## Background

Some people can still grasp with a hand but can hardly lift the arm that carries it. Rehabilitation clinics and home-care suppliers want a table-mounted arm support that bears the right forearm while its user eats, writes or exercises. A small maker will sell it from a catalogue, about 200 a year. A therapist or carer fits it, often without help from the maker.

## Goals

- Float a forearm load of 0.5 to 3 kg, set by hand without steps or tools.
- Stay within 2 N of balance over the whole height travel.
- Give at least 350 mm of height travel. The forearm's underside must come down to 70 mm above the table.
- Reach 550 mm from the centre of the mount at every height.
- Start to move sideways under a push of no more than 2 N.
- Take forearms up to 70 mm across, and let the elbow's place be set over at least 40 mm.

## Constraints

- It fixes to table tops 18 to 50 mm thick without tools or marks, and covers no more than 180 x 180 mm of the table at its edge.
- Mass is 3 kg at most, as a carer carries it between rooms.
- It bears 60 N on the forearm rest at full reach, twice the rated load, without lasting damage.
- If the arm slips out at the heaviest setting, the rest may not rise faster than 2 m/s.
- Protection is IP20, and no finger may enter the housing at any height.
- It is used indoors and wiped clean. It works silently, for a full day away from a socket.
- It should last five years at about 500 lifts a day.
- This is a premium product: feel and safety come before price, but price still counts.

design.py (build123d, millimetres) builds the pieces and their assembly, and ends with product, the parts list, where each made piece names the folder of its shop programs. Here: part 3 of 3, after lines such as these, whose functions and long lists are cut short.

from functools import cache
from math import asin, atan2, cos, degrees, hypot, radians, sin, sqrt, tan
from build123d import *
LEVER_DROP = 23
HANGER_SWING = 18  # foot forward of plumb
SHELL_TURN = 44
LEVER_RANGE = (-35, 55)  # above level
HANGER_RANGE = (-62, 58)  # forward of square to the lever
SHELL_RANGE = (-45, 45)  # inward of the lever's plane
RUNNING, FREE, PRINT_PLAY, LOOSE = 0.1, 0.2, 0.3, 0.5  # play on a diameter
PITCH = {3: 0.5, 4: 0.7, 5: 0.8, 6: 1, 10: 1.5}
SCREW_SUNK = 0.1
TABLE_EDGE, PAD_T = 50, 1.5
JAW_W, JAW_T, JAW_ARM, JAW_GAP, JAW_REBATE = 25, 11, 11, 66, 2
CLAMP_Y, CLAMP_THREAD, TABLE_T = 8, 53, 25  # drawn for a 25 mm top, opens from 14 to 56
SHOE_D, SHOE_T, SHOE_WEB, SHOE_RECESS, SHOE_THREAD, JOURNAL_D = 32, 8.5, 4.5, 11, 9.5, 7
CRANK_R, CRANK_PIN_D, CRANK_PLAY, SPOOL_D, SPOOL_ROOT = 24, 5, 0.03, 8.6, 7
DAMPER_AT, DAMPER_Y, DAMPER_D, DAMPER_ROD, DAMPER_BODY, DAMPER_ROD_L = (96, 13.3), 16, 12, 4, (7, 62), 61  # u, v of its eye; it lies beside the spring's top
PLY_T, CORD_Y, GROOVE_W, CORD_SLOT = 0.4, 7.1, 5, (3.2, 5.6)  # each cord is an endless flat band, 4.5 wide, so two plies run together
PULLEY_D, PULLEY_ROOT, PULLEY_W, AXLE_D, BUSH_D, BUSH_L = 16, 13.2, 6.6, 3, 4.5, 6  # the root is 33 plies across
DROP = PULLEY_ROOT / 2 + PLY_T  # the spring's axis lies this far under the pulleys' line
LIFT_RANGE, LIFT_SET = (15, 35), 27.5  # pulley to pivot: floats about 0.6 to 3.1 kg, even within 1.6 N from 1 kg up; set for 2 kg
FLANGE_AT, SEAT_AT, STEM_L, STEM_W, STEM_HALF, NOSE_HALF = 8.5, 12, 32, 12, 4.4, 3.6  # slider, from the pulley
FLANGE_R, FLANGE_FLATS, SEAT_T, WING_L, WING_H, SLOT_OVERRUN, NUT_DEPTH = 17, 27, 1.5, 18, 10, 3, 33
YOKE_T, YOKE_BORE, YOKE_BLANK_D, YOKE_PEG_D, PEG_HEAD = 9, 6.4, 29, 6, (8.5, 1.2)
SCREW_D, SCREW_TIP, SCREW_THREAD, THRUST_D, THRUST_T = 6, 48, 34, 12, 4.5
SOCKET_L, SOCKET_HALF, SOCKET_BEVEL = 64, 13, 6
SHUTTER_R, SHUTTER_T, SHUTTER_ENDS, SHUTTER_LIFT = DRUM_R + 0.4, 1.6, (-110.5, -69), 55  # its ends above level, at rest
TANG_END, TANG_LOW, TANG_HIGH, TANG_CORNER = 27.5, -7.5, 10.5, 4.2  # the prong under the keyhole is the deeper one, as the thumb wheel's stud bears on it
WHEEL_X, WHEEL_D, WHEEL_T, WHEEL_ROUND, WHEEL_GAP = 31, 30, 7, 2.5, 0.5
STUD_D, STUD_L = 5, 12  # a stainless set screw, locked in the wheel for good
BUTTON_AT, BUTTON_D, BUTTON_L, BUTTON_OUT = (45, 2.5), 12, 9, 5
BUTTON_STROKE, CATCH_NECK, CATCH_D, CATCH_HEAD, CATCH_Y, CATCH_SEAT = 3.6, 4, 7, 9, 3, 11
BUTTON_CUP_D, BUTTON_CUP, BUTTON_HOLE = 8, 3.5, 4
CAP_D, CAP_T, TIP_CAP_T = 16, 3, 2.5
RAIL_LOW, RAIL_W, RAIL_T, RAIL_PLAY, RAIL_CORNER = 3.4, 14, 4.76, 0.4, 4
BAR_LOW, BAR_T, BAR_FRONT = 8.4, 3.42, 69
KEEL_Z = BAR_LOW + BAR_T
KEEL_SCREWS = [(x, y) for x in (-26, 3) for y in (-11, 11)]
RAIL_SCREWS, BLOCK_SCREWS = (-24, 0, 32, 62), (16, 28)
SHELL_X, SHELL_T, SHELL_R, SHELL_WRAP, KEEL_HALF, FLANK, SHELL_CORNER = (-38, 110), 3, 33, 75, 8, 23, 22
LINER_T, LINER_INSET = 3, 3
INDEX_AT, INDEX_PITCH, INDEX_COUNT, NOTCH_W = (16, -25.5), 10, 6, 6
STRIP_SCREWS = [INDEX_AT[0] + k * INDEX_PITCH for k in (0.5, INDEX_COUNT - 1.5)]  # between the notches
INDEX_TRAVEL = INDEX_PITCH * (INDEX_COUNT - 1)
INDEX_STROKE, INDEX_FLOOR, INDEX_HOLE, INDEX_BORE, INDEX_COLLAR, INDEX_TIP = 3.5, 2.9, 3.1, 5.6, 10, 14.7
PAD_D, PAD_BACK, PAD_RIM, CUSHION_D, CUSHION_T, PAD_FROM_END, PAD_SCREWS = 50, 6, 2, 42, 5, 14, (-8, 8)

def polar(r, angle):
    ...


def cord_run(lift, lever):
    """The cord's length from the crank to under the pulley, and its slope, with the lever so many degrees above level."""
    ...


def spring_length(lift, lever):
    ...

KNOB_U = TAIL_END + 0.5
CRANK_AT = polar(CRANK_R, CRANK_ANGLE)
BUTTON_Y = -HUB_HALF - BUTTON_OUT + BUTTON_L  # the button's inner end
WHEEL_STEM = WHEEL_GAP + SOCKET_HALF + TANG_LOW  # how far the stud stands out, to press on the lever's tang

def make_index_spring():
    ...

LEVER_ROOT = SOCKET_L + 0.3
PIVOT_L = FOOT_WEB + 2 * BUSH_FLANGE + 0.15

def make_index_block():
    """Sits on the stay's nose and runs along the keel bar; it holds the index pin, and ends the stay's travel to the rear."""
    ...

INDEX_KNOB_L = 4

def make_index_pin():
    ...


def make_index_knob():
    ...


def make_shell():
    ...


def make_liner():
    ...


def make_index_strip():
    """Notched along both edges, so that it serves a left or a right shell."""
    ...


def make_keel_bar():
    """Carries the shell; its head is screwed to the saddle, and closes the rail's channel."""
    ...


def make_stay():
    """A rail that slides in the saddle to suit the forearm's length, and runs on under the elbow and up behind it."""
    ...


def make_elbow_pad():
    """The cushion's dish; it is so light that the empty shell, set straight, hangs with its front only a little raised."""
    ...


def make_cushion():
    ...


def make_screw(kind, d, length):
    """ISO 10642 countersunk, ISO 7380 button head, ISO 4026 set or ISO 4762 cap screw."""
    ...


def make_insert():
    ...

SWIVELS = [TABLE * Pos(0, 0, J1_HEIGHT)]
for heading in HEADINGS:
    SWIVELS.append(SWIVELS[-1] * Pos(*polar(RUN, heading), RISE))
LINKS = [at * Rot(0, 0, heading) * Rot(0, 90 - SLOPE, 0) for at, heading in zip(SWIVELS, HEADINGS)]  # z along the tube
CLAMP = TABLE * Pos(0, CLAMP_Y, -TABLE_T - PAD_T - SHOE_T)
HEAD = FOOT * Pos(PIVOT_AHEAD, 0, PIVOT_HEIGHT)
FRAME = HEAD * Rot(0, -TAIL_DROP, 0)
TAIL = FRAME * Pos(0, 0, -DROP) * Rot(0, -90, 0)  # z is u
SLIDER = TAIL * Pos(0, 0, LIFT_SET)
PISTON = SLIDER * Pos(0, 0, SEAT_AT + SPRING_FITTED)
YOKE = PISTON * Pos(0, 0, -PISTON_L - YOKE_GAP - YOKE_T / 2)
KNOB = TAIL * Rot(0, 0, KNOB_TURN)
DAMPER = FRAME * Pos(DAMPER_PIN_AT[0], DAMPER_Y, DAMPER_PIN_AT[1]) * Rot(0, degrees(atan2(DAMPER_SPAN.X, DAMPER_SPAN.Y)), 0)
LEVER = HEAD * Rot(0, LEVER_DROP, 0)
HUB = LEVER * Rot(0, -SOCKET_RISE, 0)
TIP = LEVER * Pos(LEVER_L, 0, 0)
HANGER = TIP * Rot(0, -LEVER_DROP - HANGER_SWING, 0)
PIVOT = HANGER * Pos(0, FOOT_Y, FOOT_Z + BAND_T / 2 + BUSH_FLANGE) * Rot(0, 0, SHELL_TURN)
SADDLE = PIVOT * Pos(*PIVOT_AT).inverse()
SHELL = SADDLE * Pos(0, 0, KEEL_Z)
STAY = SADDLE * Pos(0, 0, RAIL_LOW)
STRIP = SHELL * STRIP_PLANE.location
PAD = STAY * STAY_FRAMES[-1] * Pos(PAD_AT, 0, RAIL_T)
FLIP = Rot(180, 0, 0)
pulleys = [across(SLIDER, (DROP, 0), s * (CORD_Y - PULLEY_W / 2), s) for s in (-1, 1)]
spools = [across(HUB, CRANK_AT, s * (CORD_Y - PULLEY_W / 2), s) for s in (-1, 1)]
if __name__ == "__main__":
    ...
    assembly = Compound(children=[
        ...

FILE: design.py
        PIVOT * Pos(0, 0, -PIVOT_L - CAP_T) * FLIP * make_screw("sunk", 4, 10),  # Pivot screw-1
        SADDLE * make_index_block(),  # Index block-1
        *[SADDLE * Pos(x, 0, 0) * FLIP * make_screw("sunk", 3, 8) for x in BLOCK_SCREWS],  # Block screw
        SADDLE * Pos(*INDEX_AT) * make_index_pin(),  # Index pin-1
        SADDLE * Pos(*INDEX_AT) * make_index_knob(),  # Index knob-1
        SADDLE * Pos(*INDEX_AT, INDEX_FLOOR) * make_index_spring(),  # Index spring-1
        SHELL * make_shell(),  # Shell-1
        SHELL * make_liner(),  # Liner-1
        STRIP * make_index_strip(),  # Index strip-1
        *[STRIP * Pos(x, 0, SCREW_SUNK - SHELL_T) * FLIP * make_screw("sunk", 3, 6) for x in STRIP_SCREWS],  # Strip screw
        SADDLE * Pos(0, 0, BAR_LOW) * make_keel_bar(),  # Keel bar-1
        *[SADDLE * Pos(x, y, KEEL_Z) * make_screw("sunk", 3, 8) for x, y in KEEL_SCREWS],  # Keel screw
        *[SHELL * Pos(x, 0, SHELL_T - SCREW_SUNK) * make_screw("sunk", 3, 6) for x in RAIL_SCREWS],  # Rail screw
        STAY * make_stay(),  # Stay-1
        PAD * make_elbow_pad(),  # Elbow pad-1
        *[PAD * Pos(x, 0, 0) * FLIP * make_insert() for x in PAD_SCREWS],  # Pad insert
        PAD * Pos(0, 0, PAD_BACK) * make_cushion(),  # Cushion-1
        *[PAD * Pos(x, 0, -RAIL_T) * FLIP * make_screw("button", 3, 10) for x in PAD_SCREWS],  # Pad screw
    ])

    def point(frame, *xyz):
        return [round(c, 3) for c in (frame * Pos(*xyz)).position]

    def way(frame, *xyz):
        return [round(c, 6) for c in (frame * Pos(*xyz)).position - frame.position]

    def copies(name, *numbers):
        return [f"{name}-{n}" for n in numbers]

    def made(name, material, finish, **more):
        return {name: {"folder": name.lower().replace(" ", "_"), "material": material, "finish": finish, **more}}

    def thread(male, d, start, end):
        return [{"male": male, "d": d, "pitch": PITCH[d], "from": list(start), "to": list(end)}]

    def put(names, frame, xyz, travel):
        return {"put": [names] if isinstance(names, str) else names, "from": way(frame, *xyz), "travel": travel}

    def first(name):
        return {"put": [name]}

    def hub_bearing(n):
        return [f"Hub inner ring-{n}", f"Hub outer ring-{n}"]

    STRONG_ALU, HARD_STAINLESS, CASE_STEEL = "aluminium 7075-T6", "stainless steel 420", "case-hardening steel 16MnCr5"
    ALU, STAINLESS, BLACK, NYLON, RED = "aluminium 6061-T6", "stainless steel 303", "#26282b anodised aluminium", "#2e3033 plastic", "#9c2620 anodised aluminium"
    WORLD, X, Y, Z, MINUS_X, MINUS_Y, MINUS_Z = Location(), (1, 0, 0), (0, 1, 0), (0, 0, 1), (-1, 0, 0), (0, -1, 0), (0, 0, -1)

    PINS, PIN_SCREWS = ["Base pin-1", *copies("Swivel pin", 1, 2, 3)], ["Base retainer screw-1", *copies("Retainer screw", 1, 2, 3)]

    def fill_seat(n):
        """The two needle cups of swivel n, from above."""
        return [put(f"Lower swivel bearing-{n}", WORLD, Z, 40), put(f"Upper swivel bearing-{n}", WORLD, Z, 20)]

    def close_swivel(n, upper):
        """The pin drops in with its thrust bearing, the upper half goes on, and one screw draws them together."""
        pin = {"group": f"pin {n}", "steps": [first(PINS[n - 1]), put([f"Thrust cage-{n}", f"Thrust race-{n}"], WORLD, MINUS_Z, 40)]}
        return [pin, put(f"@pin {n}", WORLD, Z, 40), put(upper, WORLD, Z, 25), put(f"Retainer-{n}", WORLD, MINUS_Z, 20), put(PIN_SCREWS[n - 1], WORLD, MINUS_Z, 50)]

    def add_link(n):
        """The keys clock both ends in the tube; while the glue cures, a jig with two upright posts holds their axes parallel."""
        link = LINKS[n - 1]
        socket = {"group": f"socket {n}", "steps": [first(f"Socket-{n}"), put(f"Link key-{2 * n}", link, Y, 10)]}
        steps = [first(f"Dome-{n}"), put(f"Link key-{2 * n - 1}", link, Y, 10), put(f"Link tube-{n}", link, Z, 35), put(f"@socket {n}", link, Z, 35), *fill_seat(n + 1)]
        return [socket, {"group": f"link {n}", "steps": steps}, *close_swivel(n, f"@link {n}")]

    def cord(y):
        """One band: from its spool, under the pulley and through the spring to its peg on the yoke."""
        slope = cord_run(LIFT_SET, -LEVER_DROP)[1]
        down, (u, v) = way(TAIL, -sin(radians(slope)), 0, cos(radians(slope))), polar(CRANK_R, 90 + LEVER_DROP)
        eye_u, eye_v = polar(SPOOL_ROOT / 2 + PLY_T, -slope)
        touch_v, touch_u = polar(DROP, slope + 180)
        return {"d": 2 * PLY_T, "finish": "#d8b93c plastic", "through": [
            ["hub", point(TAIL, DROP + v + eye_v, y, u + eye_u), down],
            ["slider", point(SLIDER, DROP + touch_v, y, touch_u), down],
            ["slider", point(SLIDER, 0, y, 0), way(TAIL, *Z)],
            ["slider", point(SLIDER, 0, y, SEAT_AT), way(TAIL, *Z)],
            ["piston", point(YOKE, 0, y, -YOKE_PEG_D / 2), way(TAIL, *Z)]]}

    lever_low, lever_high = (a + LEVER_DROP for a in LEVER_RANGE)
    hanger_back, hanger_forward = (a - LEVER_DROP - HANGER_SWING for a in HANGER_RANGE)
    shell_out, shell_in = (a - SHELL_TURN for a in SHELL_RANGE)

    lift_least, lift_most = (a - LIFT_SET for a in LIFT_RANGE)
    piston_travel = spring_length(LIFT_SET, LEVER_RANGE[1]) - spring_length(LIFT_SET, -LEVER_DROP)
    raised = {"lever": 50, "hanger": -60}

    product = {
        "name": "Table-mounted dynamic arm support",
        "yearly": 200,
        "pieces": {
            **{name: piece for n in ("Base plate", "Collar", "Clamp shoe", "Retainer", "Tip cap", "Hanger", "Pivot cap", "Saddle", "Index block", "Keel bar", "Stay", "Left frame plate") for name, piece in made(n, ALU, BLACK).items()},
            **{name: piece for n in ("Base block", "Dome", "Socket", "Housing foot", "Right frame plate", "Lever") for name, piece in made(n, STRONG_ALU, BLACK).items()},
            **{name: piece for n in ("Base pin", "Swivel pin", "Tip pin") for name, piece in made(n, CASE_STEEL, "blackened steel").items()},
            **made("Tail block", STRONG_ALU, "aluminium"),
            **made("Pulley", ALU, "aluminium"),
            **{name: piece for n in ("Standoff", "Damper pin") for name, piece in made(n, "alloy steel 42CrMo4", "blackened steel").items()},
            **{name: piece for n in ("Pulley axle", "Crank pin") for name, piece in made(n, HARD_STAINLESS, "stainless steel").items()},
            **{name: piece for n in ("Stub axle", "Catch pin") for name, piece in made(n, STAINLESS, "stainless steel").items()},
            **{name: piece for n in ("Left cover", "Right cover", "Shutter", "Lift knob", "Clamp knob", "Elbow pad") for name, piece in made(n, "PA12", NYLON).items()},
            **{name: piece for n in ("Plate pad", "Toe pad", "Shoe pad", "Jaw pad") for name, piece in made(n, "rubber", "black rubber").items()},
            **made("Stop sleeve", "polyurethane rubber", "black rubber"),  # 95 Shore A
            **{name: piece for n in ("Lift spring", "Button spring", "Index spring") for name, piece in made(n, "spring steel", "steel").items()},
            **made("Jaw", STRONG_ALU, BLACK, threads=thread(False, 10, (0, CLAMP_Y, -JAW_GAP), (0, CLAMP_Y, -JAW_GAP - JAW_ARM))),
            **made("Clamp screw", STAINLESS, "stainless steel", threads=thread(True, 10, (0, 0, 0), (0, 0, -CLAMP_THREAD))),
            **made("Slider", STRONG_ALU, "#6b6a63 anodised aluminium", threads=thread(False, 6, (0, 0, SEAT_AT + STEM_L), (0, 0, SEAT_AT + STEM_L - NUT_DEPTH))),
            **made("Piston", ALU, "#6b6a63 anodised aluminium"),
            **made("Yoke", STRONG_ALU, "#6b6a63 anodised aluminium"),
            **made("Lift screw", STAINLESS, "stainless steel", threads=thread(True, 6, (0, 0, SCREW_TIP), (0, 0, SCREW_TIP + SCREW_THREAD))),
            **made("Hub", STRONG_ALU, BLACK, threads=thread(False, STUD_D, (WHEEL_X, 0, -SOCKET_HALF), (WHEEL_X, 0, TANG_LOW))),
            **made("Thumb wheel", ALU, RED, threads=thread(False, STUD_D, (0, 0, 0), (0, 0, -WHEEL_T))),
            **made("Index pin", STAINLESS, "stainless steel", threads=thread(True, 3, (0, 0, -INDEX_KNOB_L), (0, 0, 0))),
            **made("Index knob", ALU, BLACK, threads=thread(False, 3, (0, 0, 0), (0, 0, -INDEX_KNOB_L))),
            **made("Button", ALU, RED),
            **made("Spool", "phosphor bronze", "bronze"),
            **made("Lift screw collar", "phosphor bronze", "bronze"),
            **made("Pivot bush", "acetal (POM)", "black plastic"),
            **made("Shell", "ABS", "#1c1e20 plastic"),
            **made("Liner", "foam", "black foam"),
            **made("Cushion", "foam", "#2b2f33 foam"),
            **made("Index strip", ALU, "#b4ae9c anodised aluminium"),
            "Link tube": {"bought": "carbon fibre tube 20 x 16, roll-wrapped with 0 and 45 degree plies under a twill, cut to 115, ends reamed and keyed", "material": "carbon fibre", "finish": "#303133 plastic", "grams": 20},
            **{f"Hub {ring} ring": {"bought": "BEARING 6801"} for ring in ("inner", "outer")},
            **{name: {"bought": size, "material": "bearing steel 100Cr6", "finish": "steel", "grams": grams} for name, size, grams in (
                ("Upper swivel bearing", "drawn-cup needle roller bearing HK1512, 15 x 21 x 12", 11), ("Lower swivel bearing", "drawn-cup needle roller bearing HK1312, 13 x 19 x 12", 10),
                ("Tip bearing", "drawn-cup needle roller bearing HK0808, 8 x 12 x 8", 2.7),
                ("Thrust race", "needle roller thrust bearing AXK1528 with washer AS1528", 3), ("Thrust cage", "needle roller thrust bearing AXK1528 with washer AS1528", 4),
                ("Screw bearing", "thrust ball bearing F6-12M, 6 x 12 x 4.5", 2.2))},
            **{name: {"bought": "hydraulic safety damper 4/12 with eyes, stroke 36, 75 to 111 long, with a speed valve: free (under 5 N) in extension, and in compression up to 60 mm/s; above that it shuts, and gives 400 N at 30 mm/s", "material": "steel C45", "finish": finish, "grams": grams}
               for name, finish, grams in (("Damper body", "black paint", 28), ("Damper rod", "chrome", 8))},
            "Wheel stud": {"bought": "ISO4026 M5x12", "finish": "stainless steel"},
            "Pulley bush": {"bought": "wrapped plain bush 3 x 4.5 x 6, PTFE-lined, ISO 3547", "material": "phosphor bronze", "finish": "bronze", "grams": 0.4},
            "Tip washer": {"bought": "polymer thrust washer 8 x 15 x 0.5", "material": "acetal (POM)", "finish": "black plastic", "grams": 0.1},
            **{name: {"bought": size, "finish": "blackened steel"} for name, size in {
                "Collar screw": "ISO10642 M4x25", "Jaw screw": "ISO4762 M6x20", "Shoe screw": "ISO7380 M4x8", "Base retainer screw": "ISO10642 M6x40", "Retainer screw": "ISO10642 M6x35",
                "Foot screw": "ISO10642 M4x10", "Tail screw": "ISO10642 M3x12", "Front cover screw": "ISO4762 M3x50", "Rear cover screw": "ISO4762 M3x16", "Shoulder screw": "ISO4762 M3x8",
                "Tip screw": "ISO10642 M4x25", "Strip screw": "ISO10642 M3x6", "Rail screw": "ISO10642 M3x6", "Keel screw": "ISO10642 M3x8", "Block screw": "ISO10642 M3x8",
                "Pivot screw": "ISO10642 M4x10", "Draw screw": "ISO10642 M4x30", "Pad screw": "ISO7380 M3x10"}.items()},
            **{name: {"bought": size} for name, size in {
                # the dowels are hardened, to ISO 8734, in the sizes of ISO 2338
                "Clamp knob pin": "ISO2338 3x20", "Lift knob pin": "ISO2338 2x20", "Lift collar pin": "ISO2338 2x10", "Link key": "ISO2338 2x6", "Tip stop pin": "ISO2338 3x8", "Saddle stop pin": "ISO2338 3x8",
                "Cover insert": "INSERT M3x4", "Pad insert": "INSERT M3x4", "Pulley clip": "DIN6799 2.3", "Crank clip": "DIN6799 3.2", "Damper clip": "DIN6799 3.2"}.items()},
        },
        "bodies": {
            "base": ["Base plate-1"],
            "clamp": ["Clamp screw-1", "Shoe screw-1", "Clamp knob-1", "Clamp knob pin-1"],
            "shoe": ["Clamp shoe-1", "Shoe pad-1"],
            **{f"link {n}": [f"Dome-{n}", f"Link tube-{n}", f"Socket-{n}", *copies("Link key", 2 * n - 1, 2 * n), PINS[n - 1], f"Thrust cage-{n}", f"Retainer-{n}", PIN_SCREWS[n - 1],
                             f"Upper swivel bearing-{n + 1}", f"Lower swivel bearing-{n + 1}", f"Thrust race-{n + 1}"] for n in (1, 2, 3)},
            "housing": ["Housing foot-1", PINS[3], "Thrust cage-4", "Retainer-4", PIN_SCREWS[3], *copies("Foot screw", 1, 2, 3, 4),
                        "Left frame plate-1", "Right frame plate-1", *copies("Hub outer ring", 1, 2), "Standoff-1", *copies("Stop sleeve", 1, 2), "Tail block-1", *copies("Tail screw", 1, 2, 3, 4),
                        "Screw bearing-1", "Damper pin-1", "Damper clip-1",
                        "Left cover-1", "Right cover-1", *copies("Cover insert", 1, 2, 3), "Front cover screw-1", *copies("Rear cover screw", 1, 2), *copies("Shoulder screw", 1, 2)],
            "knob": ["Lift screw-1", "Lift screw collar-1", "Lift collar pin-1", "Lift knob-1", "Lift knob pin-1"],
            "slider": ["Slider-1", "Pulley axle-1", *copies("Pulley clip", 1, 2), "Lift spring-1"],
            **{f"pulley {n}": [f"Pulley-{n}", f"Pulley bush-{n}"] for n in (1, 2)},
            "piston": ["Piston-1", "Yoke-1", *copies("Draw screw", 1, 2)],
            "hub": ["Hub-1", *copies("Stub axle", 1, 2), *copies("Hub inner ring", 1, 2), "Crank pin-1", *copies("Crank clip", 1, 2), "Button spring-1"],
            "spool": ["Spool-1"],
            "second spool": ["Spool-2"],
            "damper": ["Damper body-1"],
            "damper rod": ["Damper rod-1"],
            "shutter": ["Shutter-1"],
            "wheel": ["Thumb wheel-1", "Wheel stud-1"],
            "lever": ["Lever-1", "Tip stop pin-1", *copies("Tip bearing", 1, 2)],
            "button": ["Button-1", "Catch pin-1"],
            "hanger": ["Hanger-1", "Tip pin-1", "Tip cap-1", "Tip screw-1", *copies("Tip washer", 1, 2), *copies("Pivot bush", 1, 2)],
            "shell": ["Saddle-1", "Saddle stop pin-1", "Pivot cap-1", "Pivot screw-1", "Keel bar-1", *copies("Keel screw", 1, 2, 3, 4),
                      "Shell-1", "Liner-1", *copies("Rail screw", 1, 2, 3, 4), "Index strip-1", *copies("Strip screw", 1, 2)],
            "stay": ["Stay-1", "Index block-1", *copies("Block screw", 1, 2), "Index spring-1", "Elbow pad-1", *copies("Pad insert", 1, 2), "Cushion-1", *copies("Pad screw", 1, 2)],
            "index": ["Index pin-1", "Index knob-1"],
        },
        "joins": [
            *[[f"{end}-{n}", f"Link tube-{n}", "glue"] for n in (1, 2, 3) for end in ("Dome", "Socket")],
            *[[pad, holder, "glue"] for pad, holder in (("Plate pad-1", "Base plate-1"), ("Toe pad-1", "Base block-1"), ("Shoe pad-1", "Clamp shoe-1"), ("Jaw pad-1", "Jaw-1"), ("Cushion-1", "Elbow pad-1"))],
            ["Wheel stud-1", "Thumb wheel-1", "glue"],  # permanent thread locker
            ["Liner-1", "Shell-1", "glue"],  # it lies on self-adhesive hook-and-loop tape, and peels off for washing and to bare the screws
            *[[f"{cup} swivel bearing-{n}", holder, "press"] for n, holder in enumerate(("Collar-1", *copies("Socket", 1, 2, 3)), 1) for cup in ("Upper", "Lower")],
            *[[f"Link key-{2 * n - k}", f"{end}-{n}", "press"] for n in (1, 2, 3) for k, end in enumerate(("Socket", "Dome"))],
            *[[pin, holder, "press"] for pin, holder in (
                ("Hub outer ring-1", "Left frame plate-1"), ("Hub outer ring-2", "Right frame plate-1"), ("Damper pin-1", "Right frame plate-1"), ("Pulley axle-1", "Slider-1"), ("Catch pin-1", "Button-1"),
                ("Tip pin-1", "Hanger-1"), ("Tip stop pin-1", "Lever-1"), ("Saddle stop pin-1", "Saddle-1"), ("Clamp knob pin-1", "Clamp screw-1"), ("Lift knob pin-1", "Lift screw-1"),
                ("Lift collar pin-1", "Lift screw-1"))],
            # the wrapped bushes are sold oversize for their H7 holes, and are drawn as fitted
            *[[f"{inner}-{n}", outer.format(n), "press"] for n in (1, 2) for inner, outer in (
                ("Stub axle", "Hub-1"), ("Pulley bush", "Pulley-{}"), ("Tip bearing", "Lever-1"), ("Pivot bush", "Hanger-1"))],
            # the inserts are knurled, and melted in with a hot iron
            *[[f"Cover insert-{n}", "Left cover-1", "press"] for n in (1, 2, 3)],
            *[[f"Pad insert-{n}", "Elbow pad-1", "press"] for n in (1, 2)],
        ],
        "joints": [
            # Each swivel turns all round by itself; with the lever low, the shell meets the links in some headings
            *[{"name": f"swivel {n + 1}", "type": "hinge", "on": on, "moves": moves, "at": point(SWIVELS[n], 0, 0, 0), "axis": Z, "after": raised}
              for n, (on, moves) in enumerate((("base", "link 1"), ("link 1", "link 2"), ("link 2", "link 3"), ("link 3", "housing")))],
            # The forearm's weight holds the lever; empty, it rises to its upper stop.
            {"name": "lever", "type": "hinge", "on": "housing", "moves": "hub", "at": point(HEAD, 0, 0, 0), "axis": way(HEAD, *MINUS_Y), "range": [lever_low, lever_high], "holds_by": "load"},
            # The forearm in the shell sets the hanger's swing too; empty and straight, the shell hangs 3 to 16 front up, as the elbow rest is set.
            {"name": "hanger", "type": "hinge", "on": "lever", "moves": "hanger", "at": point(TIP, 0, 0, 0), "axis": way(TIP, *MINUS_Y), "range": [hanger_back, hanger_forward], "holds_by": "hand"},
            # At the inward stop, pad and stay still lie 5 inside the lever's flank, so the whole swivel is free at every height, swing and elbow setting.
            {"name": "shell swivel", "type": "hinge", "on": "hanger", "moves": "shell", "at": point(PIVOT, 0, 0, 0), "axis": way(PIVOT, *Z), "range": [shell_out, shell_in], "holds_by": "load"},
            # The shell keeps its place beside J7; the stay slides along it, and sets how far behind it the elbow lies.
            {"name": "shell slide", "type": "slide", "on": "shell", "moves": "stay", "at": point(STAY, 0, 0, 0), "axis": way(STAY, *X), "range": [-LOOSE, INDEX_TRAVEL + LOOSE],
             "after": {"index pin": INDEX_STROKE}, "holds_by": ["Index pin-1", "Index strip-1"]},
            {"name": "index pin", "type": "slide", "on": "stay", "moves": "index", "at": point(SADDLE, *INDEX_AT, 0), "axis": way(SADDLE, *MINUS_Z), "range": [0, INDEX_STROKE]},
            {"name": "lift knob", "type": "hinge", "on": "housing", "moves": "knob", "at": point(TAIL, 0, 0, KNOB_U), "axis": way(TAIL, *MINUS_Z), "range": [360 * lift_least / PITCH[SCREW_D], 360 * lift_most / PITCH[SCREW_D]]},
            {"name": "slider", "type": "slide", "on": "housing", "moves": "slider", "at": point(SLIDER, 0, 0, 0), "axis": way(TAIL, *Z), "range": [lift_least, lift_most]},
            {"name": "piston", "type": "slide", "on": "slider", "moves": "piston", "at": point(PISTON, 0, 0, 0), "axis": way(TAIL, *Z)},
            {"name": "release", "type": "slide", "on": "hub", "moves": "button", "at": point(HUB, BUTTON_AT[0], 0, BUTTON_AT[1]), "axis": way(HUB, *Y), "range": [0, BUTTON_STROKE]},
            {"name": "thumb wheel", "type": "screw", "on": "hub", "moves": "wheel", "at": point(HUB, WHEEL_X, 0, -SOCKET_HALF), "axis": way(HUB, *MINUS_Z), "pitch": PITCH[STUD_D],
             "range": [0, 360 * WHEEL_STEM / PITCH[STUD_D]], "comes_out": True, "after": {"lever": raised["lever"]}},
            {"name": "lever socket", "type": "slide", "on": "hub", "moves": "lever", "at": point(HUB, SOCKET_L, 0, 0), "axis": way(HUB, *X), "range": [0, LEVER_ROOT - TANG_END + 2], "comes_out": True,
             "after": {"release": BUTTON_STROKE, "thumb wheel": 360}, "holds_by": ["Catch pin-1", "Lever-1"]},
            *[{"name": name, "type": "hinge", "on": "hub", "moves": name, "at": point(at, 0, 0, PULLEY_W / 2), "axis": way(at, *Z)} for name, at in zip(("spool", "second spool"), spools)],
            {"name": "damper eye", "type": "hinge", "on": "housing", "moves": "damper", "at": point(DAMPER, 0, 0, 0), "axis": way(DAMPER, *Y)},
            {"name": "damper rod", "type": "slide", "on": "damper", "moves": "damper rod", "at": point(DAMPER, 0, 0, DAMPER_BODY[1]), "axis": way(DAMPER, *Z)},
            {"name": "shutter", "type": "hinge", "on": "housing", "moves": "shutter", "at": point(HEAD, 0, 0, 0), "axis": way(HEAD, *MINUS_Y), "range": [0, SHUTTER_LIFT]},
            *[{"name": f"pulley {n}", "type": "hinge", "on": "slider", "moves": f"pulley {n}", "at": point(at, 0, 0, PULLEY_W / 2), "axis": way(at, *Z)} for n, at in enumerate(pulleys, 1)],
            {"name": "clamp", "type": "screw", "on": "base", "moves": "clamp", "at": point(CLAMP, 0, 0, 0), "axis": Z, "pitch": PITCH[10],
             "range": [360 * (TABLE_T + PAD_T + SHOE_T - JAW_GAP + lift) / PITCH[10] for lift in (0, CLAMP_THREAD - JAW_ARM)]},
            {"name": "shoe", "type": "hinge", "on": "clamp", "moves": "shoe", "at": point(CLAMP, 0, 0, SHOE_WEB / 2), "axis": Z},
        ],
        "stops": [
            *[{"joint": "lever", "at": a, "between": ["Hub-1", "Stop sleeve-1"]} for a in (lever_low, lever_high)],
            *[{"joint": "hanger", "at": a, "between": ["Hanger-1", "Tip stop pin-1"]} for a in (hanger_back, hanger_forward)],
            *[{"joint": "shell swivel", "at": a, "between": ["Saddle stop pin-1", "Hanger-1"]} for a in (shell_out, shell_in)],
            {"joint": "slider", "at": lift_least, "between": ["Slider-1", "Left frame plate-1"]},
            {"joint": "slider", "at": lift_most, "between": ["Slider-1", "Lift screw-1"]},
            {"joint": "shell slide", "at": -LOOSE, "between": ["Index block-1", "Saddle-1"]},
            {"joint": "shell slide", "at": INDEX_TRAVEL + LOOSE, "between": ["Stay-1", "Saddle-1"]},
        ],
        "loops": [{"between": ["damper rod", "hub"], "at": point(HUB, CRANK_AT[0], DAMPER_Y, CRANK_AT[1]), "axis": way(HUB, *Y)}],
        # The skirt's lip draws the shutter up; it sinks back by its weight, and if it lags the thumb wheel pushes it.
        "followers": [{"joint": "shutter", "between": ["Shutter-1", "Hub-1", "Thumb wheel-1"], "pushed": True}],
        "couples": [
            {"follows": "slider", "drive": "lift knob", "ratio": PITCH[SCREW_D] / 360, "between": ["Slider-1", "Lift screw-1"]},
            {"follows": "piston", "drive": "lever", "ratio": piston_travel / lever_high, "cable": True},  # the mean ratio at the lift as set; the true travel is spring_length(lift, lever)
        ],
        "springs": [
            {"copy": "Lift spring-1", "from": ["slider", point(SLIDER, 0, 0, SEAT_AT)], "to": ["piston", point(PISTON, 0, 0, 0)]},
            {"copy": "Button spring-1", "from": ["hub", point(HUB, BUTTON_AT[0], BUTTON_Y + BUTTON_STROKE, BUTTON_AT[1])], "to": ["button", point(HUB, BUTTON_AT[0], BUTTON_Y - BUTTON_CUP, BUTTON_AT[1])]},
            {"copy": "Index spring-1", "from": ["stay", point(SADDLE, *INDEX_AT, INDEX_FLOOR)], "to": ["index", point(SADDLE, *INDEX_AT, INDEX_COLLAR)]},
        ],
        # No supply, motor, sensor or wire: the only cables are two matched endless bands of woven aramid, 4.5 x 0.4, without splice or ferrule.
        # Each is looped over a spool and a peg of the yoke, and passes clear through the slider's flange; a ply carries 200 N at most.
        "cables": [cord(y) for y in (-CORD_Y, CORD_Y)],
        "order": [
            first("Base plate-1"), put("Base block-1", WORLD, Z, 25),
            {"group": "collar", "steps": [first("Collar-1"), *fill_seat(1)]}, put("@collar", WORLD, Z, 25),
            put(copies("Collar screw", 1, 2, 3, 4), WORLD, MINUS_Z, 30),
            {"group": "clamp", "steps": [
                first("Jaw-1"), put("Jaw pad-1", WORLD, MINUS_Y, 5), put("Clamp screw-1", WORLD, MINUS_Z, 55), put("Clamp shoe-1", WORLD, Z, 10), put("Shoe screw-1", WORLD, Z, 15), put("Shoe pad-1", WORLD, Z, 5),
                put("Clamp knob-1", WORLD, MINUS_Z, 20), put("Clamp knob pin-1", WORLD, X, 25)]},
            put(["Plate pad-1", "Toe pad-1"], WORLD, MINUS_Z, 5),
            *add_link(1),
            put("@clamp", WORLD, MINUS_Z, 10), put(copies("Jaw screw", 1, 2), WORLD, Z, 35),
            *add_link(2), *add_link(3),
            *close_swivel(4, "Housing foot-1"),
            {"group": "wheel", "steps": [first("Thumb wheel-1"), put("Wheel stud-1", HUB, MINUS_Z, 20)]},
            {"group": "hub", "steps": [first("Hub-1"), put("Stub axle-1", HUB, MINUS_Y, 10), put("Stub axle-2", HUB, Y, 10), put("@wheel", HUB, MINUS_Z, 30), put("Shutter-1", HEAD, MINUS_Z, 30)]},
            *[{"group": f"pulley {n}", "steps": [first(f"Pulley-{n}"), put(f"Pulley bush-{n}", TAIL, Y, 8)]} for n in (1, 2)],
            # The draw screws are only started, and the bands are hung over the yoke's pegs while these lie open.
            {"group": "piston", "steps": [first("Piston-1"), put(copies("Draw screw", 1, 2), TAIL, Z, 35), put("Yoke-1", TAIL, MINUS_Z, 25)]},
            # The bands lead the way through the free spring and the slider's slots, and lie under the pulleys.
            {"group": "spring unit", "steps": [
                first("Slider-1"), put("Pulley axle-1", TAIL, Y, 20), put("@pulley 1", TAIL, MINUS_Y, 10), put("@pulley 2", TAIL, Y, 10), put(copies("Pulley clip", 1, 2), TAIL, MINUS_X, 10),
                put("Lift spring-1", TAIL, Z, 40), put("@piston", TAIL, Z, 35)]},
            {"group": "right plate", "steps": [
                first("Right frame plate-1"), put(hub_bearing(2), FRAME, MINUS_Y, 10), put("Damper pin-1", FRAME, MINUS_Y, 10),
                put(["Damper body-1", "Damper rod-1"], FRAME, MINUS_Y, 15), put("Damper clip-1", FRAME, Z, 10)]},
            {"group": "balancer", "steps": [
                first("Left frame plate-1"), put(hub_bearing(1), FRAME, Y, 10), put("Standoff-1", FRAME, Y, 10), put(copies("Stop sleeve", 1, 2), FRAME, Y, 45),
                put("@hub", FRAME, Y, 45), put("@spring unit", FRAME, Y, 45),
                # With the lever up and the bands slack, each spool is laid in its band's loop and into the fork; only then does the crank pin go through.
                put("Spool-1", HUB, MINUS_X, 20), put("Spool-2", HUB, MINUS_X, 20), put("Crank pin-1", HUB, Y, 40), put("Crank clip-1", HUB, Z, 15),
                put("Tail block-1", FRAME, Y, 10), put("@right plate", FRAME, Y, 15), put("Crank clip-2", HUB, Z, 15),
                put(copies("Tail screw", 1, 2), FRAME, MINUS_Y, 15), put(copies("Tail screw", 3, 4), FRAME, Y, 15),
                # Last, the draw screws are tightened by turns, until test weights float. To change a band, they are slackened and the crank pin is drawn.
                put("Screw bearing-1", TAIL, Z, 10), put("Lift screw collar-1", TAIL, X, 25), put("Lift screw-1", TAIL, Z, 115), put("Lift collar pin-1", KNOB, MINUS_Y, 35)]},
            put("@balancer", WORLD, Z, 40), put(copies("Foot screw", 1, 2), HEAD, MINUS_Y, 15), put(copies("Foot screw", 3, 4), HEAD, Y, 15),
            {"group": "left cover", "steps": [first("Left cover-1"), put(copies("Cover insert", 1, 2, 3), FRAME, Y, 10)]},
            put("@left cover", FRAME, MINUS_Y, 40), put("Right cover-1", FRAME, Y, 40), put(["Front cover screw-1", *copies("Rear cover screw", 1, 2), "Shoulder screw-2"], FRAME, Y, 60),
            put("Shoulder screw-1", FRAME, MINUS_Y, 15),
            put("Lift knob-1", TAIL, Z, 15), put("Lift knob pin-1", KNOB, X, 30),
            {"group": "hanger", "steps": [first("Hanger-1"), put("Tip pin-1", HANGER, Y, 30), put("Tip washer-2", HANGER, MINUS_Y, 20), put("Pivot bush-1", HANGER, Z, 8), put("Pivot bush-2", HANGER, MINUS_Z, 8)]},
            {"group": "lever", "steps": [
                first("Lever-1"), put("Tip bearing-1", LEVER, MINUS_Y, 10), put("Tip bearing-2", LEVER, Y, 10), put("Tip stop pin-1", LEVER, Y, 10),
                put("@hanger", LEVER, Y, 20), put("Tip washer-1", LEVER, MINUS_Y, 5), put("Tip cap-1", LEVER, MINUS_Y, 8), put("Tip screw-1", LEVER, MINUS_Y, 30)]},
            put("@lever", HUB, X, 50), put("Catch pin-1", HUB, Y, 40), put("Button spring-1", HUB, MINUS_Y, 15), put("Button-1", HUB, MINUS_Y, 12),
            {"group": "index block", "steps": [
                first("Index block-1"), put("Index spring-1", SADDLE, Z, 20), put("Index pin-1", SADDLE, Z, 25), put("Index knob-1", SADDLE, MINUS_Z, 8)]},
            {"group": "stay", "steps": [first("Stay-1"), put("@index block", SADDLE, MINUS_Z, 20), put(copies("Block screw", 1, 2), SADDLE, MINUS_Z, 12)]},
            {"group": "saddle", "steps": [first("Saddle-1"), put("Saddle stop pin-1", SADDLE, MINUS_Z, 12)]},
            {"group": "pad", "steps": [first("Elbow pad-1"), put(copies("Pad insert", 1, 2), PAD, MINUS_Z, 8), put("Cushion-1", PAD, Z, 8)]},
            put("@saddle", SADDLE, Z, 15), put("Pivot cap-1", SADDLE, MINUS_Z, 8), put("Pivot screw-1", SADDLE, MINUS_Z, 15),
            put("@stay", STAY, Z, 20), put("Keel bar-1", STAY, Z, 10), put(copies("Keel screw", 1, 2, 3, 4), STAY, Z, 12),
            {"group": "shell", "steps": [first("Shell-1"), put("Index strip-1", STRIP, Z, 5), put(copies("Strip screw", 1, 2), STRIP, MINUS_Z, 10)]},
            put("@shell", SHELL, Z, 20), put(copies("Rail screw", 1, 2, 3, 4), SHELL, Z, 15), put("Liner-1", SHELL, Z, 50),
            put("@pad", PAD, Z, 10), put(copies("Pad screw", 1, 2), PAD, MINUS_Z, 10),
        ],
        "show": [
            {"move": {"swivel 1": -15, "swivel 2": 20, "swivel 3": -25, "swivel 4": 30, "shell swivel": -25}, "seconds": 1.2},
            {"move": {"swivel 1": -5, "swivel 2": 5, "swivel 3": -10, "swivel 4": 25, "shell swivel": -55}, "seconds": 0.9},
            {"move": {"lever": 55, "hanger": -45, "swivel 1": 10, "swivel 2": -20, "swivel 3": 20, "swivel 4": 15, "shell swivel": 0}, "seconds": 1.6},
            {"move": {"lever": 10, "hanger": -18, "swivel 1": 35, "swivel 2": 25, "swivel 3": -40, "swivel 4": -5, "shell swivel": -40}, "seconds": 1.7},
            {"move": {"lever": 0, "hanger": 0, "swivel 1": 0, "swivel 2": 0, "swivel 3": 0, "swivel 4": 0, "shell swivel": 0}, "seconds": 1.5},
        ],
        "tools": [{"on": "Shell-1", "at": point(SHELL, 10, 0, SHELL_T + LINER_T), "payload_kg": 3}],
        "carries": [{"on": ["Shell-1"], "newtons": 30}],
        "stands": False,
        "mounted": ["Base plate-1", "Plate pad-1", "Toe pad-1"],
        "drives": [],  # the user's arm moves every axis
        "spec": {"grams": 2500, "ip": 20, "loads": [{"on": "Shell-1", "newtons": 60, "way": MINUS_Z}]},
    }
